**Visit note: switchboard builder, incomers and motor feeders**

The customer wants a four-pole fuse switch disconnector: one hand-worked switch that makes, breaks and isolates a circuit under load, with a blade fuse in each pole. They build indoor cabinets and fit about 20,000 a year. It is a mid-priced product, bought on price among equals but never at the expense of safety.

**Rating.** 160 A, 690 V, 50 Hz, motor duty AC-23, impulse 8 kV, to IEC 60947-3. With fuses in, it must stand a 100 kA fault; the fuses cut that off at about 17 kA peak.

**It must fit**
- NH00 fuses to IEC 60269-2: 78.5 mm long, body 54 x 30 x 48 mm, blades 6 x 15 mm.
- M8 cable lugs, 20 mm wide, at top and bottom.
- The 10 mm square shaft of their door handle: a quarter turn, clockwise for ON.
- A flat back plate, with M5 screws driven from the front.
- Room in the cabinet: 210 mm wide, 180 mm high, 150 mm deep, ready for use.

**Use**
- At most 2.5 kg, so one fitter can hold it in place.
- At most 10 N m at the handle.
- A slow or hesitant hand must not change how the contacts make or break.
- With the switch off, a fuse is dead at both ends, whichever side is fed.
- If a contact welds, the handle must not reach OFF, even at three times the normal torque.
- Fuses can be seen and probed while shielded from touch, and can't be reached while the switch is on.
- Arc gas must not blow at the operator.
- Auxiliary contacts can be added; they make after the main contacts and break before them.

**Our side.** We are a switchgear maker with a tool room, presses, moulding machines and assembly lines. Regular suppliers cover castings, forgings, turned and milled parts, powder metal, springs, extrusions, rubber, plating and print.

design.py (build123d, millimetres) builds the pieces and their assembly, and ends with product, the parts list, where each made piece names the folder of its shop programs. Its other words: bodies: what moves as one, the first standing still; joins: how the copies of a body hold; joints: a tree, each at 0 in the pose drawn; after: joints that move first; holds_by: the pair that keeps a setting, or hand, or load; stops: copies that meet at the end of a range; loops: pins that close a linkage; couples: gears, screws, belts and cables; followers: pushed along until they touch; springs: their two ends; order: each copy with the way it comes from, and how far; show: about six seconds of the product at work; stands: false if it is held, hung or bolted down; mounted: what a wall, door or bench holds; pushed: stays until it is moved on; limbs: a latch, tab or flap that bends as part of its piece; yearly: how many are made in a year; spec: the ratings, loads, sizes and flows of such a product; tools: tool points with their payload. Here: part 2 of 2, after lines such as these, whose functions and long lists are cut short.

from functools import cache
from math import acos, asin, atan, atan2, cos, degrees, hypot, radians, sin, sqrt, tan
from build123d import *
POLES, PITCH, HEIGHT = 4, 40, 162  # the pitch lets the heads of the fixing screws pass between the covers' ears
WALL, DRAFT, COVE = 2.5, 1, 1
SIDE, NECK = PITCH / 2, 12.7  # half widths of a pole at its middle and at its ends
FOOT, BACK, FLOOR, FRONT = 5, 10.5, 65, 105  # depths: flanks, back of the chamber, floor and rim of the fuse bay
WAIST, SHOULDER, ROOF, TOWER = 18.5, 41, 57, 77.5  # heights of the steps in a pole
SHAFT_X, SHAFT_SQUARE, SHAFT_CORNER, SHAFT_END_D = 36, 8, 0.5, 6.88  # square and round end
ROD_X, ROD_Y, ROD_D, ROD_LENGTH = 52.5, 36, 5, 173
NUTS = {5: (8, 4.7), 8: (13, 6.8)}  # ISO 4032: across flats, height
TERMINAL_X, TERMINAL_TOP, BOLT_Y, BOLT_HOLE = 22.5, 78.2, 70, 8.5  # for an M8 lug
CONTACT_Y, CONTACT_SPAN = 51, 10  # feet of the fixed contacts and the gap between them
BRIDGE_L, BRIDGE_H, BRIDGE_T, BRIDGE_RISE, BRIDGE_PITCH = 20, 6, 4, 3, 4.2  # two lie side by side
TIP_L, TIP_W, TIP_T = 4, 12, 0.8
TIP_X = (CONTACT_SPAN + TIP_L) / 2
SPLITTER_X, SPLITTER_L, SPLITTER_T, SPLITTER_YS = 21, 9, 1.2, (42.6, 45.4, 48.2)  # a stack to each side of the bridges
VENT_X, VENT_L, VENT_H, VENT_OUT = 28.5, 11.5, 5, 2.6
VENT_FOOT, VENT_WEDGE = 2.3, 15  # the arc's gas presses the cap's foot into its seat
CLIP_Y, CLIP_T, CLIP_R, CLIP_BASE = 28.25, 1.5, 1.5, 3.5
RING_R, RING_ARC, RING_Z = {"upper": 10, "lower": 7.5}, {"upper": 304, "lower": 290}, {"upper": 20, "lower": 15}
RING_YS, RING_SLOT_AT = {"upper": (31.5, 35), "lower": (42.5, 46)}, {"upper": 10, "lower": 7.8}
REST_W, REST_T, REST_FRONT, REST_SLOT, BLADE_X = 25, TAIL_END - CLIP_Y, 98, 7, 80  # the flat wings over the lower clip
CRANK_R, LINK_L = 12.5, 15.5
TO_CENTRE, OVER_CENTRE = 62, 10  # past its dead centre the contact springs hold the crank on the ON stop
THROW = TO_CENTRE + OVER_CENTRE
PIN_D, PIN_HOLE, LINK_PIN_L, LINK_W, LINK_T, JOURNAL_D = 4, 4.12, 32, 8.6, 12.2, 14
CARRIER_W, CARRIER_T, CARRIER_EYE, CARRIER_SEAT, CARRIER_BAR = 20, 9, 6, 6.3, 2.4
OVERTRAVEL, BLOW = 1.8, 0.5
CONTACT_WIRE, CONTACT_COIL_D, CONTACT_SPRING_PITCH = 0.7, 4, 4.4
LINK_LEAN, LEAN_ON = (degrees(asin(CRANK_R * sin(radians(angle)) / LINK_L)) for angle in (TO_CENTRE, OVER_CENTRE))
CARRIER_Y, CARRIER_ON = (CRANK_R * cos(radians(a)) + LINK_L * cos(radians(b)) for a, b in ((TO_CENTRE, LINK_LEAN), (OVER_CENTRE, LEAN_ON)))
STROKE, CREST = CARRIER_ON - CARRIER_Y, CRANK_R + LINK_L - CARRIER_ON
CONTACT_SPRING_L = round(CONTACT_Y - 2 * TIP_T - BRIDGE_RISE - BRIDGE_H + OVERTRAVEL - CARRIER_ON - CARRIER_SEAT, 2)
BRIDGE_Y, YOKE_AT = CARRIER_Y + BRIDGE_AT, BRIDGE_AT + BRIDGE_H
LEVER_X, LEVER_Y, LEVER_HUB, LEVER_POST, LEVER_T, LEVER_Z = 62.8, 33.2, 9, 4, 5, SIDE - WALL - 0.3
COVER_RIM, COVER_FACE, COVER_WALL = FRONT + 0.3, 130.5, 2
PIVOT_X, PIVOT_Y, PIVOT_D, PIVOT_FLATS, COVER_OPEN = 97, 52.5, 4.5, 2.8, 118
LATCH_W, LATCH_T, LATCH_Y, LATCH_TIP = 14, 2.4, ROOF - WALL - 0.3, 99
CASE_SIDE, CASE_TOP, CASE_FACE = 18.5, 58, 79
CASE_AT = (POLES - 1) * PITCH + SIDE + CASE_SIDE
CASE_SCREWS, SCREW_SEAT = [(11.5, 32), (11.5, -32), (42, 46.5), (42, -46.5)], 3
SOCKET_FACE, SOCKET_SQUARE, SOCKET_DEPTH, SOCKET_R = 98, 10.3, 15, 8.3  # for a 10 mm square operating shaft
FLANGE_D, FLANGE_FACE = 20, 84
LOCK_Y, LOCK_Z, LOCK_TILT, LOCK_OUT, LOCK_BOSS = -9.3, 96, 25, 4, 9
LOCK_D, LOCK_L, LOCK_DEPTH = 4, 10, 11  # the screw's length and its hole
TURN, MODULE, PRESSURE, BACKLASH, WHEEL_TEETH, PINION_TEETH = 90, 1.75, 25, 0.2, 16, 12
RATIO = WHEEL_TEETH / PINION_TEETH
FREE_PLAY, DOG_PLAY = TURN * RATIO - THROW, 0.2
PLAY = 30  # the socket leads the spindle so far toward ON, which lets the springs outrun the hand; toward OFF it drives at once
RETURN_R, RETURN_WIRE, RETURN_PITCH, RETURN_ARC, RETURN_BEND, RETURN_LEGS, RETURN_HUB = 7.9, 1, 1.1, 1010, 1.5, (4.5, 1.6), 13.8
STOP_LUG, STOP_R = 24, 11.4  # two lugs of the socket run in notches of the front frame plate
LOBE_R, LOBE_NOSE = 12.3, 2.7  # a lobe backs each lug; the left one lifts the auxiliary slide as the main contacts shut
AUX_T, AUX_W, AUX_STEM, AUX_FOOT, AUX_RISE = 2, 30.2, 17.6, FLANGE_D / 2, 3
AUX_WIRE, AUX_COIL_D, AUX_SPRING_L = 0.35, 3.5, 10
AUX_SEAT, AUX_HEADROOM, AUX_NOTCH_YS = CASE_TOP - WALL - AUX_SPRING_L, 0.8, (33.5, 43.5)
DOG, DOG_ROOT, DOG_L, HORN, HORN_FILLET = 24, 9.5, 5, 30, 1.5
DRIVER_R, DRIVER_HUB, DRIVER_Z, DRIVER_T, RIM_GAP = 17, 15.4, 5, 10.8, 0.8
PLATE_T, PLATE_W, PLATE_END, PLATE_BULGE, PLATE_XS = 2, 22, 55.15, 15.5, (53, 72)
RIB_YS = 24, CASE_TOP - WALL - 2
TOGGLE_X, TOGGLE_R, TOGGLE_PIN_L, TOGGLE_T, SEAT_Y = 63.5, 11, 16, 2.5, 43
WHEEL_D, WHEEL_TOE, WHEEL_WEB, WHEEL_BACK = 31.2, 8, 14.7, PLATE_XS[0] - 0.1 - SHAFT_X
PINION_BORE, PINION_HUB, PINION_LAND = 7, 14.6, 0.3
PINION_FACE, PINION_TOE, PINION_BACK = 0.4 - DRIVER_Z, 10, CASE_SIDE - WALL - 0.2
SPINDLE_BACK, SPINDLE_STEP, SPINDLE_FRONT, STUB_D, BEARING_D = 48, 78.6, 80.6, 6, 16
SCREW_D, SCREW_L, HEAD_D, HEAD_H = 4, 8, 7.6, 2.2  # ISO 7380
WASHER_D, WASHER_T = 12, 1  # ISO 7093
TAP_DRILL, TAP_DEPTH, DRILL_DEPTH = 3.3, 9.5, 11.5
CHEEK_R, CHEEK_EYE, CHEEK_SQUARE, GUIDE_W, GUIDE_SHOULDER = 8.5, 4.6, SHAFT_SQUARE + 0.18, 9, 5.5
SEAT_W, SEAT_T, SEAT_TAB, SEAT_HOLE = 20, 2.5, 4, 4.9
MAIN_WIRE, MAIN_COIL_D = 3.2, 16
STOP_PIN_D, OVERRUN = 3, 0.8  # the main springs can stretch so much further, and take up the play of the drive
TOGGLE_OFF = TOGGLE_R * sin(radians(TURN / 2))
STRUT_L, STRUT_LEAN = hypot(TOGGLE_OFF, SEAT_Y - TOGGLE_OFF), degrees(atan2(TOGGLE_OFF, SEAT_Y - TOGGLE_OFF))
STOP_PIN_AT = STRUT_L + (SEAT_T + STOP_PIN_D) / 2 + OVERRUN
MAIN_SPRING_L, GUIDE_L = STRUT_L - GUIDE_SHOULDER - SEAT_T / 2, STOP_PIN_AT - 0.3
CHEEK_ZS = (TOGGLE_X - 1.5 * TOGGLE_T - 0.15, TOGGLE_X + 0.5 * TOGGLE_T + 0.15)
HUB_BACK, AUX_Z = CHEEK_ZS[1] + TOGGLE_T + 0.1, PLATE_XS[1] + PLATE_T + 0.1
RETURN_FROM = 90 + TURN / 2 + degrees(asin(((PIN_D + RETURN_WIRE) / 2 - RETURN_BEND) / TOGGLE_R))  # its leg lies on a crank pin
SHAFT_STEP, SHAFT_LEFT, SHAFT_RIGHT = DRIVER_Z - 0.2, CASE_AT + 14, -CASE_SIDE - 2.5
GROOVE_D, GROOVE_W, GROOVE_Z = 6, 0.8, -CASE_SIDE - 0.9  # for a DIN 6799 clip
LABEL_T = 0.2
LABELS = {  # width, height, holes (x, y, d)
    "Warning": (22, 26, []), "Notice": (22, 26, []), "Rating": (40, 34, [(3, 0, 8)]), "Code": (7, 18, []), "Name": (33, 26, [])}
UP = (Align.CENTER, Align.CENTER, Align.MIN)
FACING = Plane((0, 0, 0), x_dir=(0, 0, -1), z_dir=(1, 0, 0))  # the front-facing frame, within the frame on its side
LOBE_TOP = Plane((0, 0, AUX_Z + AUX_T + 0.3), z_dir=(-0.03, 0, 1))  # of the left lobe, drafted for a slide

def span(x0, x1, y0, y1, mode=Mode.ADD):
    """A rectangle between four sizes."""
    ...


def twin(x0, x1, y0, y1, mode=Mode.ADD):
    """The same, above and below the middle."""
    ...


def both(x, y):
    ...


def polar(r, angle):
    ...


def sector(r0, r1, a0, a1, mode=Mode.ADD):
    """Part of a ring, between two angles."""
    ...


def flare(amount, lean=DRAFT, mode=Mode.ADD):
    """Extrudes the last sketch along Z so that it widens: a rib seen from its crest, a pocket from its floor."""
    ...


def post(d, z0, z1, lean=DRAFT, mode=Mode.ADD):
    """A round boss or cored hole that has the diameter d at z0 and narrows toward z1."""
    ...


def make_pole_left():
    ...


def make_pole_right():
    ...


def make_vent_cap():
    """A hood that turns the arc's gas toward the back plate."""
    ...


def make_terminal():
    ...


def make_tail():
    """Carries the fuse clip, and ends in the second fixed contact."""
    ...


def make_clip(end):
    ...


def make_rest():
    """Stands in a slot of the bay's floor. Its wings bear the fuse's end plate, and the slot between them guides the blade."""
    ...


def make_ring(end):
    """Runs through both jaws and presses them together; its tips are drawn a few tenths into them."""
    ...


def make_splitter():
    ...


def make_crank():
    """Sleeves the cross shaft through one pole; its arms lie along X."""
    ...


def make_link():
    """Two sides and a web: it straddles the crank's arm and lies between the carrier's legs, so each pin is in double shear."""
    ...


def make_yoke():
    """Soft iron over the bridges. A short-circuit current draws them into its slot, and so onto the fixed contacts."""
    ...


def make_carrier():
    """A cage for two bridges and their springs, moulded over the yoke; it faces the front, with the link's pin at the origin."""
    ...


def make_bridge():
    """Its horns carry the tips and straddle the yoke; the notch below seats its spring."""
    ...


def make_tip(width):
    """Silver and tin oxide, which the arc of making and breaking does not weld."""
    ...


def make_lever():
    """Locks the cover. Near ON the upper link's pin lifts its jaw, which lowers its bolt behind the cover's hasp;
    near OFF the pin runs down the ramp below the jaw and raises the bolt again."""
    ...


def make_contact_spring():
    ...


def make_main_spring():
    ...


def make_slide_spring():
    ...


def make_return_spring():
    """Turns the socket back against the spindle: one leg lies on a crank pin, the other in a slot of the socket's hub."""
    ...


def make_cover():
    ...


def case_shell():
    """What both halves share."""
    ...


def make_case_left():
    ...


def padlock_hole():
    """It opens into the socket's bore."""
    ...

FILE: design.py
def make_case_right():
    with BuildPart() as half:
        add(case_shell().mirror(Plane.XY))
        with Locations(*CASE_SCREWS):
            post(11, 0, 2 - CASE_SIDE, -DRAFT)
            post(7.8, -CASE_SIDE, -SCREW_SEAT, DRAFT, Mode.SUBTRACT)
            Hole(1.9)
        with Locations((SHAFT_X, 0)):
            Hole(SHAFT_END_D / 2 + 0.1)
        with BuildSketch():
            span(10, 22, CASE_TOP - WALL - 1, CASE_TOP + 1)
        extrude(amount=-7.5, taper=DRAFT, mode=Mode.SUBTRACT)
        with BuildSketch():  # the corners are cored
            twin(2, 4.5, SHOULDER - 1, CASE_TOP - WALL)
        extrude(amount=WALL - CASE_SIDE, taper=DRAFT, mode=Mode.SUBTRACT)
        add(padlock_hole(), mode=Mode.SUBTRACT)
    return half.part


def lock_screw_seat():
    return Plane((0, LOCK_Y, LOCK_Z), x_dir=(1, 0, 0), z_dir=(0, -sin(radians(LOCK_TILT)), cos(radians(LOCK_TILT))))


def socket_room():
    """The square for the operating shaft; behind it, room for a screw's head and the spindle's stub."""
    with BuildPart() as room:
        with BuildSketch(Plane.XY.offset(SOCKET_FACE - SOCKET_DEPTH)):
            Rectangle(SOCKET_SQUARE, SOCKET_SQUARE)
            span(-2.2, 2.2, 0, SOCKET_SQUARE / 2 + 1)  # the key sets the handle's way round
            fillet(vertices().filter_by(lambda v: abs(v.X) > 3), 0.8)
            Polygon((2.2, -SOCKET_SQUARE / 2), (-2.2, -SOCKET_SQUARE / 2), (0, -SOCKET_SQUARE / 2 - 0.5), align=None)  # the screw's way in
        flare(SOCKET_DEPTH + 1, 0.6)
        post(HEAD_D + 0.8, SOCKET_FACE - SOCKET_DEPTH, SPINDLE_FRONT - 0.2, 3)
        post(STUB_D + 0.3, SPINDLE_FRONT, SPINDLE_STEP + 0.2)
    return room.part


def socket_blank():
    """The shaft socket as it is cast."""
    with BuildPart() as lobe:
        with BuildSketch(Plane.XY.offset(AUX_Z + AUX_T + 0.3)):
            SlotCenterPoint(polar(LOBE_R - 3, 180 + TURN / 2), polar(LOBE_R, 180 + TURN / 2), 2 * LOBE_NOSE)
        extrude(amount=-AUX_T - 0.3, taper=2)
        split(bisect_by=LOBE_TOP, keep=Keep.BOTTOM)
    with BuildPart() as socket:
        with BuildSketch(Plane.XY.offset(FLANGE_FACE)):
            Circle(SOCKET_R + 0.3)
            with Locations((0, LOCK_Y / 2)):
                SlotCenterToCenter(-LOCK_Y, LOCK_BOSS, rotation=90)
        extrude(amount=SOCKET_FACE - FLANGE_FACE, taper=1.2)
        split(bisect_by=lock_screw_seat(), keep=Keep.BOTTOM)
        post(FLANGE_D, FLANGE_FACE, AUX_Z)
        with PolarLocations(0, 2):
            add(lobe.part)
        post(BEARING_D, AUX_Z, PLATE_XS[1])
        post(RETURN_HUB, PLATE_XS[1], HUB_BACK)
        with BuildSketch(Plane.XY.offset(AUX_Z)):  # stop lugs
            for at in (TURN / 2, 180 + TURN / 2):
                sector(BEARING_D / 2 - 1, STOP_R, at - STOP_LUG / 2, at + STOP_LUG / 2)
        extrude(amount=PLATE_XS[1] - AUX_Z, taper=DRAFT)
        with BuildSketch(Plane.XY.offset(SPINDLE_STEP + 0.2)):  # the spindle's square, swept through its play
            for turn in (0, PLAY):
                Rectangle(SHAFT_SQUARE, SHAFT_SQUARE, rotation=turn)
            for corner in range(45, 360, 90):
                sector(1, SHAFT_SQUARE / sqrt(2), corner, corner + PLAY)
        flare(HUB_BACK - SPINDLE_STEP - 1, 0.6, Mode.SUBTRACT)
        with BuildSketch(Plane.XY.offset(PLATE_XS[1]).rotated((0, 0, RETURN_FROM - RETURN_ARC))):  # the return spring's slot
            span(2, RETURN_HUB / 2 + 1, -RETURN_BEND - RETURN_WIRE / 2 - 0.3, RETURN_WIRE / 2 - RETURN_BEND)
        flare(HUB_BACK - PLATE_XS[1] - 1, 2, Mode.SUBTRACT)
        add(socket_room(), mode=Mode.SUBTRACT)
        with Locations((0, LOCK_Y + 0.6)):  # the boss is cored from both sides
            post(2.4, SOCKET_FACE, LOCK_Z - 3.5, 2.5, Mode.SUBTRACT)
        with BuildSketch(Plane.XY.offset(FLANGE_FACE)):
            with Locations((0, -FLANGE_D / 2 - 1.2)):
                SlotOverall(4, 2)
        extrude(amount=5, taper=3, mode=Mode.SUBTRACT)
    return socket.part


def make_socket():
    with BuildPart() as socket:
        add(socket_blank())
        with Locations(lock_screw_seat()):
            Hole(LOCK_D / 2, LOCK_DEPTH)
    return socket.part


def make_spindle():
    """Carries the spring crank and the bevel wheel; the socket turns on its stub."""
    with BuildPart() as spindle:
        with BuildSketch(Plane.XY.offset(SPINDLE_BACK)):
            RectangleRounded(SHAFT_SQUARE, SHAFT_SQUARE, SHAFT_CORNER)
        extrude(amount=SPINDLE_STEP - SPINDLE_BACK)
        with Locations((0, 0, SPINDLE_STEP)):
            Cylinder(STUB_D / 2, SPINDLE_FRONT - SPINDLE_STEP, align=UP)
        with Locations(Pos(0, 0, SPINDLE_FRONT), Pos(0, 0, SPINDLE_BACK) * Rot(180, 0, 0)):
            CounterBoreHole(TAP_DRILL / 2, SCREW_D / 2, TAP_DEPTH, DRILL_DEPTH)
    return spindle.part


def bevel_teeth(teeth, mate, near, far, first):
    """Straight bevel teeth of spherical involute form, their apex at the origin, between two heights."""
    pitch, step = atan(teeth / mate), 2 / hypot(teeth, mate)
    base, tip, root = asin(sin(pitch) * cos(radians(PRESSURE))), pitch + atan(step), pitch - atan(1.25 * step)

    def roll(cone):
        return degrees(acos(cos(cone) / cos(base)) / sin(base) - acos(tan(base) / tan(cone))) if cone > base else -30 * (base - root) - 0.8

    half = 90 / teeth - degrees(BACKLASH / 2 / MODULE / teeth) + roll(pitch)
    start = max(base + 0.01, root + 0.4 * step)  # below it the tooth widens to its root
    cones = root, start, (start + tip) / 2, tip
    with BuildPart() as gear:
        for z in (near, far):
            with BuildSketch(Plane.XY.offset(z)):
                with BuildLine():
                    for k in range(teeth):
                        at = first + 360 * k / teeth
                        rise, fall = ([polar(z * tan(c), at + sign * (half - roll(c))) for c in cones] for sign in (-1, 1))
                        for flank in (rise, fall):
                            Line(flank[:2])
                            ThreePointArc(flank[1], flank[2], flank[3])
                        Line(rise[-1], fall[-1])
                        Line(fall[0], polar(z * tan(root), at + 360 / teeth - half + roll(root)))
                make_face()
        loft(ruled=True)
    return gear.part


def make_wheel():
    """The bevel wheel on the spindle; it faces the front, with its apex at the origin."""
    with BuildPart() as wheel:
        add(bevel_teeth(WHEEL_TEETH, PINION_TEETH, WHEEL_TOE, WHEEL_WEB, 180 / WHEEL_TEETH))
        Cylinder(WHEEL_D / 2, WHEEL_BACK, align=UP, mode=Mode.INTERSECT)
        for d, z0, z1 in ((WHEEL_D, WHEEL_WEB, WHEEL_BACK), (BEARING_D - 0.1, WHEEL_BACK, CHEEK_ZS[0] - 0.1 - SHAFT_X)):
            with Locations((0, 0, z0)):
                Cylinder(d / 2, z1 - z0, align=UP)
        Cylinder(WASHER_D / 2 + 0.3, SPINDLE_BACK - SHAFT_X, align=UP, mode=Mode.SUBTRACT)
        with BuildSketch():
            RectangleRounded(SHAFT_SQUARE + 0.1, SHAFT_SQUARE + 0.1, SHAFT_CORNER)
        extrude(amount=CHEEK_ZS[0], mode=Mode.SUBTRACT)
    return wheel.part


def make_pinion():
    """The bevel pinion with the dog that takes the driver along; its apex at the origin, its teeth toward +Z."""
    with BuildPart() as pinion:
        add(bevel_teeth(PINION_TEETH, WHEEL_TEETH, PINION_TOE, PINION_BACK - PINION_LAND, 0))
        extrude(pinion.faces().sort_by(Axis.Z)[-1], amount=PINION_LAND)
        with BuildSketch(Plane.XY.offset(PINION_FACE)):
            Circle(PINION_HUB / 2)
            sector(PINION_BORE / 2, DRIVER_R - 0.5, -DOG / 2, DOG / 2)
        extrude(amount=PINION_BACK - PINION_FACE)
        with BuildSketch(Plane.XY.offset(PINION_FACE)):
            sector(DOG_ROOT, DRIVER_R - 0.5, -DOG / 2, DOG / 2)
        extrude(amount=-DOG_L)
        Hole(PINION_BORE / 2)
    return pinion.part


def make_driver():
    """Sits on the cross shaft, and its hub is that shaft's journal in the case; the dog has its free play between the two horns."""
    gap = (DOG + FREE_PLAY) / 2 + DOG_PLAY
    with BuildPart() as driver:
        with BuildSketch():
            Circle(DRIVER_HUB / 2)
            sector(DRIVER_HUB / 2 - 1, DRIVER_R, gap, gap + HORN)
            sector(DRIVER_HUB / 2 - 1, DRIVER_R, -gap - HORN, -gap)
            fillet(vertices().filter_by(lambda v: hypot(v.X, v.Y) > DOG_ROOT), 0.8)
            fillet(vertices().filter_by(lambda v: hypot(v.X, v.Y) < DOG_ROOT and abs(v.Y) > 1), HORN_FILLET)
        extrude(amount=DRIVER_T)
        with Locations((0, 0, DRIVER_T)):
            Cylinder(DRIVER_HUB / 2, CASE_SIDE - DRIVER_Z - DRIVER_T - 0.1, align=UP)
        with BuildSketch():
            RectangleRounded(SHAFT_SQUARE + 0.1, SHAFT_SQUARE + 0.1, SHAFT_CORNER, rotation=TO_CENTRE - THROW / 2)
        extrude(amount=CASE_SIDE, mode=Mode.SUBTRACT)
    return driver.part


def make_aux_slide():
    """A spring holds it on the socket, whose lobe lifts its toe. Its two notches lie behind the slots in the case and take the levers
    of auxiliary contacts, which so make after the main contacts and break before them."""
    top, crest = RIB_YS[1] - AUX_RISE - AUX_HEADROOM, LOBE_R * sin(radians(TURN / 2)) + LOBE_NOSE
    with BuildPart() as slide:
        with BuildSketch():
            span(-AUX_STEM / 2, AUX_STEM / 2, AUX_FOOT, RIB_YS[0] + WALL + 1)
            span(-LOBE_R - 1, -6, crest - AUX_RISE, AUX_FOOT + 6)
            span(5, AUX_STEM, 0, crest + 0.5, Mode.SUBTRACT)
            span(-AUX_W / 2, AUX_W / 2, RIB_YS[0] + WALL + 0.1, top)
            for side in (1, -1):
                span(*sorted((side * 5.5, side * AUX_W)), *AUX_NOTCH_YS, Mode.SUBTRACT)
            fillet(vertices(), 0.6)
            span(-AUX_COIL_D / 2 - 0.2, AUX_COIL_D / 2 + 0.2, AUX_SEAT, top, Mode.SUBTRACT)
        extrude(amount=AUX_T)
    return slide.part


def make_shaft():
    with BuildPart() as shaft:
        with BuildSketch(Plane.XY.offset(SHAFT_STEP)):
            RectangleRounded(SHAFT_SQUARE, SHAFT_SQUARE, SHAFT_CORNER)
        extrude(amount=SHAFT_LEFT - SHAFT_STEP)
        with Locations((0, 0, SHAFT_RIGHT)):
            Cylinder(SHAFT_END_D / 2, SHAFT_STEP - SHAFT_RIGHT, align=UP)
        chamfer(shaft.edges().group_by(Axis.Z)[0], 0.4)
        with BuildSketch(Plane.XY.offset(GROOVE_Z)):
            Circle(SHAFT_END_D)
            Circle(GROOVE_D / 2, mode=Mode.SUBTRACT)
        extrude(amount=GROOVE_W, mode=Mode.SUBTRACT)
    return shaft.part


def make_frame_plate():
    with BuildPart() as plate:
        with BuildSketch():
            Rectangle(PLATE_W, 2 * PLATE_END)
            Circle(PLATE_BULGE)
            fillet(vertices(), 1)
            Circle(BEARING_D / 2 + 0.1, mode=Mode.SUBTRACT)
            for at in (0, 180):  # the ends of these notches stop the socket at OFF and at ON
                sector(1, STOP_R + 0.3, at - (TURN + STOP_LUG) / 2, at + (TURN + STOP_LUG) / 2, Mode.SUBTRACT)
            with both(0, SEAT_Y):
                Circle(SEAT_HOLE / 2, mode=Mode.SUBTRACT)
        extrude(amount=PLATE_T)
    return plate.part


def make_cheek(square=CHEEK_SQUARE):
    """One side of the spring crank; the pins lie across the corners of the spindle."""
    with BuildPart() as cheek:
        with BuildSketch():
            SlotCenterToCenter(2 * TOGGLE_R, 2 * CHEEK_EYE)
            Circle(CHEEK_R)
            fillet(vertices().filter_by(lambda v: 1 < abs(v.X) < CHEEK_R and abs(v.Y) > 1), 2)
            RectangleRounded(square, square, SHAFT_CORNER, rotation=45, mode=Mode.SUBTRACT)
            with GridLocations(2 * TOGGLE_R, 1, 2, 1):
                Circle(PIN_D / 2 + 0.05, mode=Mode.SUBTRACT)
        extrude(amount=TOGGLE_T)
    return cheek.part


def make_guide():
    """Carries a main spring. The pin in its far eye keeps spring and seat on, and catches the crank just beyond OFF."""
    with BuildPart() as guide:
        with BuildSketch():
            SlotCenterPoint((0, GUIDE_L / 2), (0, GUIDE_L), GUIDE_W)
            span(-MAIN_COIL_D / 2, MAIN_COIL_D / 2, GUIDE_SHOULDER - 4, GUIDE_SHOULDER)
            fillet(vertices().filter_by(lambda v: abs(v.X) > GUIDE_W / 2 + 1), 1.2)
            Circle(PIN_D / 2 + 0.05, mode=Mode.SUBTRACT)
            with Locations((0, STOP_PIN_AT)):
                Circle(STOP_PIN_D / 2 + 0.05, mode=Mode.SUBTRACT)
        extrude(amount=TOGGLE_T / 2, both=True)
    return guide.part


def make_seat():
    """Its tabs rock in the frame plates, and it bears the main spring; the guide slides through it along Z."""
    between = PLATE_XS[1] - PLATE_XS[0] - PLATE_T
    with BuildPart() as seat:
        with BuildSketch():
            RectangleRounded(SEAT_W, between - 0.4, 3)
            RectangleRounded(SEAT_TAB, between + 2 * PLATE_T - 0.4, 0.5)
            Rectangle(GUIDE_W + 0.3, TOGGLE_T + 0.3, mode=Mode.SUBTRACT)
        extrude(amount=SEAT_T / 2, both=True)
    return seat.part


def make_label(name):
    width, height, holes = LABELS[name]
    with BuildPart() as label:
        with BuildSketch():
            RectangleRounded(width, height, 1.2)
            for x, y, d in holes:
                with Locations((x, y)):
                    Circle(d / 2, mode=Mode.SUBTRACT)
        extrude(amount=LABEL_T)
    return label.part


def make_nut(d):
    flats, height = NUTS[d]
    with BuildPart() as nut:
        Cylinder(flats * 0.58, height, align=UP)
        chamfer(nut.edges().filter_by(GeomType.CIRCLE), flats * 0.07)
        with BuildSketch():
            RegularPolygon(flats / 2, 6, major_radius=False)
            Circle(d / 2, mode=Mode.SUBTRACT)
        extrude(amount=height, mode=Mode.INTERSECT)
    return nut.part


def make_rod(d, length, key=0):
    """A threaded rod or set screw, from z = 0 down."""
    with BuildPart() as rod:
        Cylinder(d / 2, length, align=UP, rotation=(180, 0, 0))
        chamfer(rod.edges().filter_by(GeomType.CIRCLE), d / 10)
        if key:
            with BuildSketch():
                RegularPolygon(key / 2, 6, major_radius=False)
            extrude(amount=-3, mode=Mode.SUBTRACT)
    return rod.part


def make_pin(length, d=PIN_D):
    with BuildPart() as pin:
        Cylinder(d / 2, length, align=UP)
        chamfer(pin.edges().filter_by(GeomType.CIRCLE), d / 10)
    return pin.part


def make_screw():
    with BuildPart() as screw:
        Cylinder(3.3, 2.9, align=UP)
        fillet(screw.edges().group_by(Axis.Z)[-1], 1.2)
        with Locations((0, 0, 2.9)):
            Box(3.6, 0.9, 3, mode=Mode.SUBTRACT)
            Box(0.9, 3.6, 3, mode=Mode.SUBTRACT)
        Cylinder(1.75, 10.2, align=UP, rotation=(180, 0, 0))
        post(3.5, -10.2, -13, 26.5)
    return screw.part


def make_button_screw():
    with BuildPart() as screw:
        Cylinder(HEAD_D / 2, HEAD_H, align=UP)
        fillet(screw.edges().group_by(Axis.Z)[-1], HEAD_H - 0.3)
        with BuildSketch(Plane.XY.offset(HEAD_H)):
            RegularPolygon(1.25, 6, major_radius=False)
        extrude(amount=-1.5, mode=Mode.SUBTRACT)
        add(make_rod(SCREW_D, SCREW_L))
    return screw.part


def make_washer():
    with BuildPart() as washer:
        Cylinder(WASHER_D / 2, WASHER_T, align=UP)
        Hole(SCREW_D / 2 + 0.15)
    return washer.part


def make_e_clip():
    with BuildPart() as clip:
        with BuildSketch():
            Circle(6)
            Circle(GROOVE_D / 2, mode=Mode.SUBTRACT)
            span(0, 6, -2.6, 2.6, Mode.SUBTRACT)
        extrude(amount=0.7)
    return clip.part


# Places
def on_side(x):
    return Plane((x, 0, HEIGHT / 2), x_dir=(0, -1, 0), z_dir=(-1, 0, 0)).location


def at(place, *point):
    return [round(v, 4) for v in (place * Pos(*point)).position]


def way(place, *direction):
    return [round(b - a, 4) for a, b in zip(at(place, 0, 0, 0), at(place, *direction))]


FACE, UPRIGHT = FACING.location, Rot(-90, 0, 0)
poles, case = [on_side(k * PITCH) for k in range(POLES)], on_side(CASE_AT)
ends = [pole * Rot(turn, 0, 0) for pole in poles for turn in (0, 180)]  # upper and lower end of each pole
clips = {name: [end * FACE * Pos(0, 0, FLOOR) for end in ends[first::2]] for first, name in enumerate(("upper", "lower"))}
rings = {end: [clip * Pos(0, y, RING_Z[end]) * Rot(90, 0, 0) * Rot(0, 0, 270 - RING_ARC[end] / 2) for clip in clips[end] for y in RING_YS[end]]
         for end in clips}
arms = [pole * Pos(SHAFT_X, 0) * Rot(0, 0, turn) for pole in poles for turn in (0, 180)]
links = [arm * Pos(polar(CRANK_R, 90 + TO_CENTRE)) * Rot(0, 0, 90 - LINK_LEAN) for arm in arms]
hub, axle = case * FACE, case * Pos(SHAFT_X, 0)
struts = [hub * Rot(0, 0, turn) * Pos(-TOGGLE_OFF, TOGGLE_OFF, TOGGLE_X) * Rot(0, 0, -STRUT_LEAN) for turn in (0, 180)]
cages = [arm * Pos(0, CARRIER_Y) * FACE for arm in arms]
bridges = [arm * Pos(0, BRIDGE_Y, side * BRIDGE_PITCH / 2) for arm in arms for side in (1, -1)]
seats = [arm * Pos(0, CARRIER_Y + CARRIER_SEAT, side * CONTACT_SPRING_PITCH / 2) * UPRIGHT for arm in arms for side in (1, -1)]
stacks = [end * Pos(SHAFT_X, 0) * Rot(0, turn, 0) for end in ends for turn in (0, 180)]
coil_place = hub * Pos(0, 0, HUB_BACK + 0.1 + RETURN_WIRE / 2) * Rot(0, 0, RETURN_FROM)
rods = [Pos(ROD_X, y) for y in (ROD_Y, -ROD_Y)]
ROD_START = CASE_SIDE - WALL - NUTS[5][1]

if __name__ == "__main__":
    left, right, cover, crank, link, carrier = make_pole_left(), make_pole_right(), make_cover(), make_crank(), make_link(), make_carrier()
    terminal, tail, rest, splitter, bridge = make_terminal(), make_tail(), make_rest(), make_splitter(), make_bridge()
    upper_clip, lower_clip, upper_ring, lower_ring = make_clip("upper"), make_clip("lower"), make_ring("upper"), make_ring("lower")
    cap, contact_spring, main_spring, guide, seat = make_vent_cap(), make_contact_spring(), make_main_spring(), make_guide(), make_seat()
    plate, cheek, screw, m5, m8 = make_frame_plate(), make_cheek(), make_screw(), make_nut(5), make_nut(8)
    rod, pin, link_pin, button = make_rod(ROD_D, ROD_LENGTH), make_pin(TOGGLE_PIN_L), make_pin(LINK_PIN_L), make_button_screw()
    tip, bridge_tip, yoke, lever = make_tip(TIP_W), make_tip(BRIDGE_T), make_yoke(), make_lever()
    stop_pin = make_pin(TOGGLE_PIN_L, STOP_PIN_D)
    assembly = Compound(children=[
        *[pole * left for pole in poles],  # Pole left
        *[pole * right for pole in poles],  # Pole right
        *[pole * Pos(VENT_X, y * (SHOULDER + VENT_H / 2), NECK - VENT_FOOT) * cap for pole in poles for y in (1, -1)],  # Vent cap
        *[end * terminal for end in ends],  # Terminal
        *[end * FACE * Pos(0, BOLT_Y, TERMINAL_X - NUTS[8][1]) * m8 for end in ends],  # Terminal nut
        *[end * tail for end in ends],  # Tail
        *[place * upper_clip for place in clips["upper"]],  # Fuse clip
        *[place * lower_clip for place in clips["lower"]],  # Lower fuse clip
        *[place * upper_ring for place in rings["upper"]],  # Clip spring
        *[place * lower_ring for place in rings["lower"]],  # Lower clip spring
        *[pole * FACE * Pos(0, -CLIP_Y) * Rot(90, 0, 0) * rest for pole in poles],  # Fuse rest
        *[stack * Pos(-SPLITTER_X, y - SPLITTER_T / 2) * UPRIGHT * splitter for stack in stacks for y in SPLITTER_YS],  # Splitter
        *[arm * Rot(0, 0, 90 + TO_CENTRE) * crank for arm in arms[::2]],  # Crank
        *[place * UPRIGHT * link for place in links],  # Link
        *[place * Pos(x, 0, -LINK_PIN_L / 2) * link_pin for place in links for x in (0, LINK_L)],  # Link pin
        *[cage * carrier for cage in cages],  # Carrier
        *[cage * yoke for cage in cages],  # Yoke
        *[place * bridge for place in bridges],  # Bridge
        *[place * contact_spring for place in seats],  # Contact spring
        *[stack * Pos(-TIP_X, CONTACT_Y - TIP_T) * UPRIGHT * tip for stack in stacks],  # Contact tip
        *[place * Pos(x, BRIDGE_H + BRIDGE_RISE) * UPRIGHT * bridge_tip for place in bridges for x in (-TIP_X, TIP_X)],  # Bridge tip
        *[pole * lever for pole in poles],  # Lock lever
        *[pole * FACE * cover for pole in poles],  # Cover
        case * make_case_left(),  # Case left-1
        case * make_case_right(),  # Case right-1
        *[case * Pos(x, y, -SCREW_SEAT) * Rot(180, 0, 0) * screw for x, y in CASE_SCREWS],  # Case screw
        hub * make_socket(),  # Socket-1
        coil_place * make_return_spring(),  # Return spring-1
        hub * Pos(0, 0, AUX_Z) * make_aux_slide(),  # Auxiliary slide-1
        hub * Pos(0, AUX_SEAT, AUX_Z + AUX_COIL_D / 2) * UPRIGHT * make_slide_spring(),  # Slide spring-1
        hub * lock_screw_seat().location * Pos(0, 0, LOCK_OUT) * make_rod(LOCK_D, LOCK_L, 2),  # Locking screw-1
        hub * Pos(0, 0, SHAFT_X) * make_wheel(),  # Bevel wheel-1
        hub * make_spindle(),  # Spindle-1
        hub * Pos(0, 0, SPINDLE_FRONT) * button,  # Spindle screw-1
        hub * Pos(0, 0, SPINDLE_BACK - WASHER_T) * Rot(180, 0, 0) * button,  # Spindle screw-2
        hub * Pos(0, 0, SPINDLE_BACK - WASHER_T) * make_washer(),  # Spindle washer-1
        *[hub * Pos(0, 0, z) * plate for z in PLATE_XS],  # Frame plate
        *[hub * Pos(0, 0, z) * Rot(0, 0, 90 + TURN / 2) * cheek for z in CHEEK_ZS],  # Cheek
        *[strut * Pos(0, 0, -TOGGLE_PIN_L / 2) * pin for strut in struts],  # Crank pin
        *[strut * guide for strut in struts],  # Guide
        *[strut * Pos(0, STOP_PIN_AT, -TOGGLE_PIN_L / 2) * stop_pin for strut in struts],  # Stop pin
        *[strut * Pos(0, GUIDE_SHOULDER) * UPRIGHT * main_spring for strut in struts],  # Main spring
        *[strut * Pos(0, STRUT_L) * UPRIGHT * seat for strut in struts],  # Spring seat
        axle * Rot(0, 0, 180 + TURN * RATIO / 2) * Rot(180, 0, 0) * make_pinion(),  # Bevel pinion-1
        axle * Pos(0, 0, DRIVER_Z) * Rot(0, 0, 180 + THROW / 2) * make_driver(),  # Driver-1
        axle * Rot(0, 0, 90 + TO_CENTRE) * make_shaft(),  # Cross shaft-1
        axle * Pos(0, 0, GROOVE_Z + 0.05) * make_e_clip(),  # Shaft clip-1
        *[case * place * Pos(0, 0, ROD_START + ROD_LENGTH) * rod for place in rods],  # Tie rod
        *[side * place * m5 for side in (case * Pos(0, 0, ROD_START), poles[0] * Pos(0, 0, SIDE)) for place in rods],  # Tie nut
        poles[2] * FACE * Pos(0, -43, COVER_FACE) * make_label("Warning"),  # Warning label-1
        poles[3] * FACE * Pos(0, -43, COVER_FACE) * make_label("Notice"),  # Notice label-1
        poles[0] * Pos(SHAFT_X - 3, 0, SIDE) * make_label("Rating"),  # Rating label-1
        poles[0] * Pos(10, 29, SIDE) * make_label("Code"),  # Code label-1
        hub * Pos(0, -43.5, CASE_FACE) * make_label("Name"),  # Name label-1
    ])


def made(name, material, finish, **more):
    return {name: {"folder": name.lower().replace(" ", "_"), "material": material, "finish": finish, **more}}


NYLON, POLYESTER, STRONG_PLASTIC, COPPER, SHEET = "PA6-GF30 V0", "PBT-GF30 V0", "PPA-GF50", "copper ETP", "structural steel S355"
SINTERED, TIP_ALLOY, HARD_COPPER, WIRE = "sintered steel", "silver contact AgSnO2", "copper CuCr1Zr", "spring steel"
CREAM, GREY, SILVER, PLATED, BLACK = "#f1eddf plastic", "#cfd0d6 plastic", "silver", "zinc steel", "blackened steel"
pieces = {
    **made("Pole left", NYLON, CREAM), **made("Pole right", NYLON, CREAM), **made("Vent cap", NYLON, "black plastic"),
    **made("Case left", NYLON, GREY), **made("Case right", NYLON, GREY), **made("Cover", "PC V0", "clear"),
    **made("Crank", STRONG_PLASTIC, CREAM), **made("Link", STRONG_PLASTIC, CREAM), **made("Carrier", STRONG_PLASTIC, CREAM),
    **made("Lock lever", POLYESTER, CREAM), **made("Auxiliary slide", "acetal (POM)", "black plastic"),
    **made("Terminal", COPPER, SILVER), **made("Tail", COPPER, SILVER), **made("Bridge", COPPER, SILVER),
    **made("Fuse clip", HARD_COPPER, SILVER), **made("Lower fuse clip", HARD_COPPER, SILVER), **made("Fuse rest", COPPER, SILVER),
    **made("Contact tip", TIP_ALLOY, SILVER), **made("Bridge tip", TIP_ALLOY, SILVER),
    **made("Clip spring", WIRE, BLACK, flexible=True), **made("Lower clip spring", WIRE, BLACK, flexible=True), **made("Return spring", WIRE, BLACK),
    **made("Contact spring", WIRE, BLACK), **made("Main spring", WIRE, BLACK), **made("Slide spring", WIRE, BLACK),
    **made("Splitter", "steel DC01", PLATED), **made("Frame plate", SHEET, PLATED), **made("Cheek", SHEET, PLATED), **made("Guide", SHEET, PLATED),
    **made("Socket", "zinc", "zinc"), **made("Spring seat", SHEET, PLATED), **made("Yoke", SINTERED, BLACK),
    **made("Bevel wheel", SINTERED, "steel"), **made("Bevel pinion", SINTERED, "steel"), **made("Driver", SINTERED, "steel"),
    **made("Cross shaft", "steel C45", PLATED), **made("Spindle", "steel C45", PLATED),
    **{f"{name} label": {"folder": f"{name.lower()}_label", "material": "polyester film",
                         "finish": "white plastic" if name in ("Warning", "Notice") else "#bcbcbc plastic"} for name in LABELS},
    "Terminal nut": {"bought": "ISO4032 M8"}, "Tie nut": {"bought": "ISO4032 M5"}, "Link pin": {"bought": f"ISO2338 {PIN_D}x{LINK_PIN_L}"},
    "Tie rod": {"bought": f"ROD M{ROD_D}x{ROD_LENGTH}"}, "Locking screw": {"bought": f"ISO4026 M{LOCK_D}x{LOCK_L}", "finish": PLATED},
    "Case screw": {"bought": "TAPPING 3.5x13"}, "Spindle screw": {"bought": f"ISO7380 M{SCREW_D}x{SCREW_L}"}, "Spindle washer": {"bought": f"ISO7093 M{SCREW_D}"},
    "Crank pin": {"bought": "ISO2338 4x16"}, "Stop pin": {"bought": "ISO2338 3x16"}, "Shaft clip": {"bought": "DIN6799 6"}}

ACROSS, INTO = [1, 0, 0], [0, 1, 0]
LEFT, RIGHT, AHEAD, BEHIND = [-1, 0, 0], ACROSS, [0, -1, 0], INTO
POLE_NOS, END_NOS, BRIDGE_NOS, STRUT_NOS = range(1, POLES + 1), range(1, 2 * POLES + 1), range(1, 4 * POLES + 1), (1, 2)


def copies(name, numbers):
    return [f"{name}-{n}" for n in numbers]


def group_of(n, size):
    """The numbers of the copies that belong to pole or end n."""
    return range(size * (n - 1) + 1, size * n + 1)


def clip_of(n):
    """The fuse clip of end n."""
    return f"{'Fuse clip' if n % 2 else 'Lower fuse clip'}-{(n + 1) // 2}"


def rings_of(n):
    return copies("Clip spring" if n % 2 else "Lower clip spring", group_of((n + 1) // 2, 2))


def put(names, side=None, travel=40, **more):
    return {"put": [names] if isinstance(names, str) else names, **({"from": side, "travel": travel} if side else {}), **more}


def end_steps(n):
    """Builds the terminal, the fuse clip and the contact carrier of one end of a pole."""
    out, back = way(arms[n - 1], 0, 1, 0), way(arms[n - 1], 0, -1, 0)
    pair = group_of(n, 2)
    on_terminal, on_tail = copies("Contact tip", pair)
    wings = [] if n % 2 else [put(f"Fuse rest-{n // 2}", back)]
    return [
        {"group": f"terminal {n}", "steps": [put(f"Terminal-{n}"), put(on_terminal, back)]}, put(f"@terminal {n}", LEFT),
        {"group": f"clip {n}", "steps": [put(f"Tail-{n}"), put(on_tail, back), put(clip_of(n), AHEAD), *wings,
                                         *[put(name, in_place="opened") for name in rings_of(n)]]},
        put(f"@clip {n}", LEFT),
        {"group": f"contact {n}", "steps": [
            put(f"Yoke-{n}"), put(f"Carrier-{n}", AHEAD),
            *[step for k in pair for step in (
                {"group": f"bridge {k}", "steps": [put(f"Bridge-{k}"), put(copies("Bridge tip", group_of(k, 2)), out)]},
                put(f"@bridge {k}", path=[[(BRIDGE_RISE + 1) * v for v in back], [0, -30, 0]]), put(f"Contact spring-{k}", AHEAD))],
            put(f"Link-{n}", back), put(f"Link pin-{2 * n}", LEFT)]}]


def pole_steps(p):
    pair = group_of(p, 2)
    return [
        {"group": f"pole {p}", "steps": [
            put(f"Pole right-{p}"), put(copies("Terminal nut", pair), LEFT), put(copies("Splitter", group_of(p, 12)), LEFT),
            *[step for n in pair for step in end_steps(n)],
            {"group": f"drive {p}", "steps": [put(f"Crank-{p}"), *[step for n in pair for step in (
                put(f"@contact {n}", way(links[n - 1], 1, 0, 0)), put(f"Link pin-{2 * n - 1}", LEFT))]]}, put(f"@drive {p}", LEFT),
            {"group": f"lid {p}", "steps": [put(f"Pole left-{p}"), put(copies("Vent cap", pair), RIGHT), put(f"Lock lever-{p}", RIGHT)]},
            put(f"@lid {p}", LEFT)]},
        put(f"@pole {p}", LEFT, 200)]


toggle_steps = [
    put("Socket-1"), put("Spindle-1", BEHIND), put("Spindle screw-1", AHEAD), put("Frame plate-2", BEHIND), put("Return spring-1", BEHIND),
    put("Cheek-2", BEHIND), put(copies("Crank pin", STRUT_NOS), BEHIND),
    *[step for n, strut in zip(STRUT_NOS, struts) for step in (
        {"group": f"strut {n}", "steps": [put(f"Guide-{n}"), put(f"Main spring-{n}", way(strut, 0, 1, 0), 50),
                                          put(f"Spring seat-{n}", way(strut, 0, 1, 0)), put(f"Stop pin-{n}", BEHIND)]},
        put(f"@strut {n}", BEHIND))],
    put("Cheek-1", BEHIND), put("Frame plate-1", BEHIND), put("Bevel wheel-1", BEHIND), put("Spindle washer-1", BEHIND), put("Spindle screw-2", BEHIND)]

product = {
    "name": "Four-pole fuse switch disconnector, 160 A, size 00", "yearly": 20000, "pieces": pieces,
    "bodies": {
        "frame": ["Case right-1"],
        "spindle": ["Spindle-1", "Bevel wheel-1", "Spindle washer-1", *copies("Spindle screw", (1, 2)), *copies("Cheek", (1, 2)),
                    *copies("Crank pin", STRUT_NOS)],
        "socket": ["Socket-1", "Locking screw-1"],
        "pinion": ["Bevel pinion-1"], "auxiliary": ["Auxiliary slide-1"],
        "shaft": ["Cross shaft-1", "Driver-1", "Shaft clip-1", *copies("Crank", POLE_NOS)],
        **{f"guide {n}": [f"Guide-{n}", f"Stop pin-{n}"] for n in STRUT_NOS}, **{f"seat {n}": [f"Spring seat-{n}"] for n in STRUT_NOS},
        **{f"link {n}": [f"Link-{n}", *copies("Link pin", group_of(n, 2))] for n in END_NOS},
        **{f"carrier {n}": [f"Carrier-{n}", f"Yoke-{n}"] for n in END_NOS},
        **{f"bridge {k}": [f"Bridge-{k}", *copies("Bridge tip", group_of(k, 2))] for k in BRIDGE_NOS},
        **{f"lock {p}": [f"Lock lever-{p}"] for p in POLE_NOS},
        "cover 1": ["Cover-1"], "cover 2": ["Cover-2"], "cover 3": ["Cover-3", "Warning label-1"], "cover 4": ["Cover-4", "Notice label-1"]},

    "joins": [
        *[[clip_of(n), f"Tail-{n}", "weld"] for n in END_NOS],  # by laser, which leaves the jaws hard
        *[[f"Fuse rest-{p}", f"Tail-{2 * p}", "weld"] for p in POLE_NOS],
        *[[f"Contact tip-{k}", f"{base}-{n}", "solder"]  # silver-brazed by induction
          for n in END_NOS for k, base in zip(group_of(n, 2), ("Terminal", "Tail"))],
        *[[f"Bridge tip-{k}", f"Bridge-{n}", "solder"] for n in BRIDGE_NOS for k in group_of(n, 2)],
        *[[f"Carrier-{n}", f"Yoke-{n}", "overmould"] for n in END_NOS],
        *[[f"Spindle screw-{n}", "Spindle-1", "glue"] for n in (1, 2)],  # screwed in with thread locker
        *[[f"Tie nut-{n}", f"Tie rod-{2 - n % 2}", "glue"] for n in range(1, 5)],  # screwed on with thread locker
        *[[ring, clip_of(n), "clamp"] for n in END_NOS for ring in rings_of(n)],
        *[[f"Vent cap-{n}", f"Pole left-{p}", "weld"] for p in POLE_NOS for n in group_of(p, 2)],  # ultrasonic
        *[[f"Cover-{p}", f"Pole {side}-{p}", "snap"] for p in POLE_NOS for side in ("left", "right")],
        ["Warning label-1", "Cover-3", "glue"], ["Notice label-1", "Cover-4", "glue"], ["Rating label-1", "Pole left-1", "glue"],
        ["Code label-1", "Pole left-1", "glue"], ["Name label-1", "Case right-1", "glue"]],
    "joints": [
        {"name": "switch", "type": "hinge", "on": "frame", "moves": "spindle", "at": at(hub, 0, 0, PLATE_XS[0] + 1), "axis": INTO, "range": [0, TURN]},
        {"name": "play", "type": "hinge", "on": "spindle", "moves": "socket", "at": at(hub, 0, 0, SPINDLE_STEP + 1), "axis": INTO, "range": [0, PLAY]},
        {"name": "auxiliary", "type": "slide", "on": "frame", "moves": "auxiliary", "at": at(hub, 0, RIB_YS[0], AUX_Z + 1), "axis": [0, 0, 1],
         "range": [0, AUX_RISE]},
        {"name": "pinion", "type": "hinge", "on": "frame", "moves": "pinion", "at": at(axle, 0, 0, -5), "axis": ACROSS, "range": [0, TURN * RATIO]},
        {"name": "shaft", "type": "hinge", "on": "frame", "moves": "shaft", "at": at(axle, 0, 0, 15), "axis": ACROSS, "range": [0, THROW]},
        *[joint for n, strut in zip(STRUT_NOS, struts) for joint in (
            {"name": f"seat {n}", "type": "hinge", "on": "frame", "moves": f"seat {n}", "at": at(strut, 0, STRUT_L, 0), "axis": INTO},
            {"name": f"guide {n}", "type": "slide", "on": f"seat {n}", "moves": f"guide {n}", "at": at(strut, 0, STRUT_L, 0), "axis": way(strut, 0, 1, 0)})],
        *[joint for n, arm, place in zip(END_NOS, arms, links) for joint in (
            {"name": f"link {n}", "type": "hinge", "on": "shaft", "moves": f"link {n}", "at": at(place, 0, 0, 0), "axis": ACROSS,
             "range": [-THROW - LINK_LEAN - LEAN_ON, 0]},
            {"name": f"carrier {n}", "type": "slide", "on": "frame", "moves": f"carrier {n}", "at": at(arm, 0, BRIDGE_Y, 0), "axis": way(arm, 0, 1, 0),
             "range": [0, STROKE + CREST + BLOW / 2], "holds_by": [f"Carrier-{n}", f"Link pin-{2 * n}"]})],
        *[{"name": f"bridge {k}", "type": "slide", "on": f"carrier {(k + 1) // 2}", "moves": f"bridge {k}", "at": at(place, 0, BRIDGE_H / 2, 0),
           "axis": way(place, 0, 1, 0), "range": [-OVERTRAVEL - CREST - BLOW / 2, 0]} for k, place in zip(BRIDGE_NOS, bridges)],
        *[{"name": f"lock {p}", "type": "hinge", "on": "frame", "moves": f"lock {p}", "at": at(pole, LEVER_X, LEVER_Y, LEVER_Z - 2), "axis": ACROSS,
           "range": [-0.4, 6.5]} for p, pole in zip(POLE_NOS, poles)],
        *[{"name": f"cover {p}", "type": "hinge", "on": "frame", "moves": f"cover {p}", "at": at(pole, PIVOT_X, -PIVOT_Y, 0), "axis": ACROSS,
           "range": [0, COVER_OPEN], "after": {f"latch {p}": 2.5}, "holds_by": [f"latch {p}", f"Pole left-{p}"]} for p, pole in zip(POLE_NOS, poles)]],
    "limbs": [{"name": f"latch {p}", "of": f"Cover-{p}", "box": [[-LATCH_W / 2 - 0.2, ROOF - 6, LATCH_TIP - 1], [LATCH_W / 2 + 0.2, ROOF - 1.2, COVER_FACE - 3]],
               "at": at(pole, COVER_FACE - 3, ROOF - WALL - 1.3, 0), "axis": LEFT, "range": [0, 2.5]} for p, pole in zip(POLE_NOS, poles)],
    "couples": [{"follows": "pinion", "drive": "switch", "ratio": RATIO, "between": ["Bevel pinion-1", "Bevel wheel-1"]}],
    "followers": [
        {"joint": "shaft", "between": ["Driver-1", "Bevel pinion-1"], "pushed": True},
        *[{"joint": f"link {n}", "between": [f"Link pin-{2 * n}", f"Pole right-{p}"], "pushed": True} for p in POLE_NOS for n in group_of(p, 2)],
        *[{"joint": f"carrier {n}", "between": [f"Carrier-{n}", f"Link pin-{2 * n}"], "pushed": True} for n in END_NOS],
        {"joint": "auxiliary", "between": ["Auxiliary slide-1", "Socket-1"], "toward": -1},
        *[{"joint": f"bridge {k}", "between": [f"Bridge tip-{2 * k - n % 2}", f"Contact tip-{2 * n - 1}"], "toward": 1} for n in END_NOS for k in group_of(n, 2)],
        *[{"joint": f"lock {p}", "between": [f"Lock lever-{p}", f"Link pin-{4 * p - 2}"], "pushed": True} for p in POLE_NOS]],
    "loops": [{"between": [f"guide {n}", "spindle"], "at": at(strut, 0, 0, 0), "axis": INTO} for n, strut in zip(STRUT_NOS, struts)],
    "stops": [
        *[{"joint": "switch", "at": angle, "between": ["Socket-1", "Frame plate-2"]} for angle in (0, TURN)],
        *[{"joint": "play", "at": angle, "between": ["Socket-1", "Spindle-1"]} for angle in (0, PLAY)],
        *[{"joint": "shaft", "at": angle, "between": ["Driver-1", "Case left-1"]} for angle in (0, THROW)],
        *[{"joint": f"cover {p}", "at": angle, "between": [f"Cover-{p}", f"Pole left-{p}"]} for p in POLE_NOS for angle in (0, COVER_OPEN)]],
    "springs": [
        *[{"copy": f"Main spring-{n}", "from": [f"guide {n}", at(strut, 0, GUIDE_SHOULDER, 0)], "to": [f"seat {n}", at(strut, 0, STRUT_L - SEAT_T / 2, 0)]}
          for n, strut in zip(STRUT_NOS, struts)],
        *[{"copy": f"Contact spring-{k}", "from": [f"carrier {(k + 1) // 2}", at(place, 0, 0, 0)], "to": [f"bridge {k}", at(place, 0, 0, CONTACT_SPRING_L)]}
          for k, place in zip(BRIDGE_NOS, seats)],
        {"copy": "Slide spring-1", "from": ["auxiliary", at(hub, 0, AUX_SEAT, AUX_Z + AUX_COIL_D / 2)],
         "to": ["frame", at(hub, 0, CASE_TOP - WALL, AUX_Z + AUX_COIL_D / 2)]},
        {"copy": "Return spring-1", "from": ["spindle", at(coil_place, RETURN_R + RETURN_BEND + RETURN_LEGS[0], RETURN_BEND, 0)],
         "to": ["socket", at(coil_place * Rot(0, 0, -RETURN_ARC), RETURN_R - RETURN_BEND - RETURN_LEGS[1], -RETURN_BEND, RETURN_PITCH * RETURN_ARC / 360)]}],
    "order": [  # terminals, clips and bridges are silver-plated between their joining and their fitting
        put("Case right-1"), put("Bevel pinion-1", LEFT), put("Cross shaft-1", LEFT, 60), put("Shaft clip-1", way(axle, -1, 0, 0), 50),
        put("Driver-1", LEFT, 186), {"group": "toggle", "steps": toggle_steps}, put("@toggle", LEFT, 206),
        {"group": "slide", "steps": [put("Auxiliary slide-1"), put("Slide spring-1", AHEAD)]}, put("@slide", LEFT),
        {"group": "case lid", "steps": [put("Case left-1"), put(copies("Tie nut", (1, 2)), RIGHT)]}, put("@case lid", LEFT, 186),
        put(copies("Case screw", range(1, 5)), RIGHT),
        put(copies("Tie rod", (1, 2)), LEFT), *[step for p in reversed(POLE_NOS) for step in pole_steps(p)], put(copies("Tie nut", (3, 4)), LEFT),
        put("Name label-1", AHEAD), put("Locking screw-1", way(hub * lock_screw_seat().location, 0, 0, 1)),
        *[put(f"Cover-{p}", AHEAD, turn={"at": at(pole, PIVOT_X, -PIVOT_Y, 0), "axis": ACROSS, "angle": 90}) for p, pole in zip(POLE_NOS, poles)],
        put(["Warning label-1", "Notice label-1"], AHEAD), put(["Rating label-1", "Code label-1"], LEFT)],
    "show": [
        {"move": {"play": PLAY}, "seconds": 0.3}, {"move": {"switch": TURN / 2}, "seconds": 0.7},
        {"move": {"switch": TURN / 2 + PLAY, "play": 0}, "seconds": 0.15}, {"move": {"switch": TURN}, "seconds": 0.4},
        {"move": {"switch": TURN / 2}, "seconds": 0.8}, {"move": {"switch": TURN / 2 - PLAY, "play": PLAY}, "seconds": 0.15},
        {"move": {"switch": 0, "play": 0}, "seconds": 0.5},
        {"move": {f"latch {p}": 2.5 for p in POLE_NOS}, "seconds": 0.2}, {"move": {f"cover {p}": COVER_OPEN for p in POLE_NOS}, "seconds": 1.5},
        {"move": {f"cover {p}": 0 for p in POLE_NOS}, "seconds": 1.2}, {"move": {f"latch {p}": 0 for p in POLE_NOS}, "seconds": 0.2}],
    "stands": False, "mounted": [*copies("Pole left", POLE_NOS), *copies("Pole right", POLE_NOS)],
    "spec": {
        # The fault current holds with fuses, which cut it off at about 17 kA peak; springs and yoke keep the bridges shut to 19 kA
        "volts": 690, "amps": 160, "hz": 50, "ka": 100, "bil_kv": 8, "watts_lost": 48, "cooling": "AN", "ip": 0,
        "size": [205, 132, HEIGHT], "grams": 2200,
        "swap": {"pull": AHEAD, "grip": "Case right-1", "release": "fixing screws and terminal bolts", "live": False, "tools": True},
        "mates": [["Fuse clip-1", "NH00 base", at(poles[0], BLADE_X, 0, 0), AHEAD], ["Terminal-1", "lug M8"]],
        "loads": [{"joint": "switch", "newton_metres": 23}],  # three times the torque that works it
        "work": [{"drive": "switch", "by": "hand", "out": "carrier 1", "travel": round(STROKE, 1), "newtons": 55}]}}
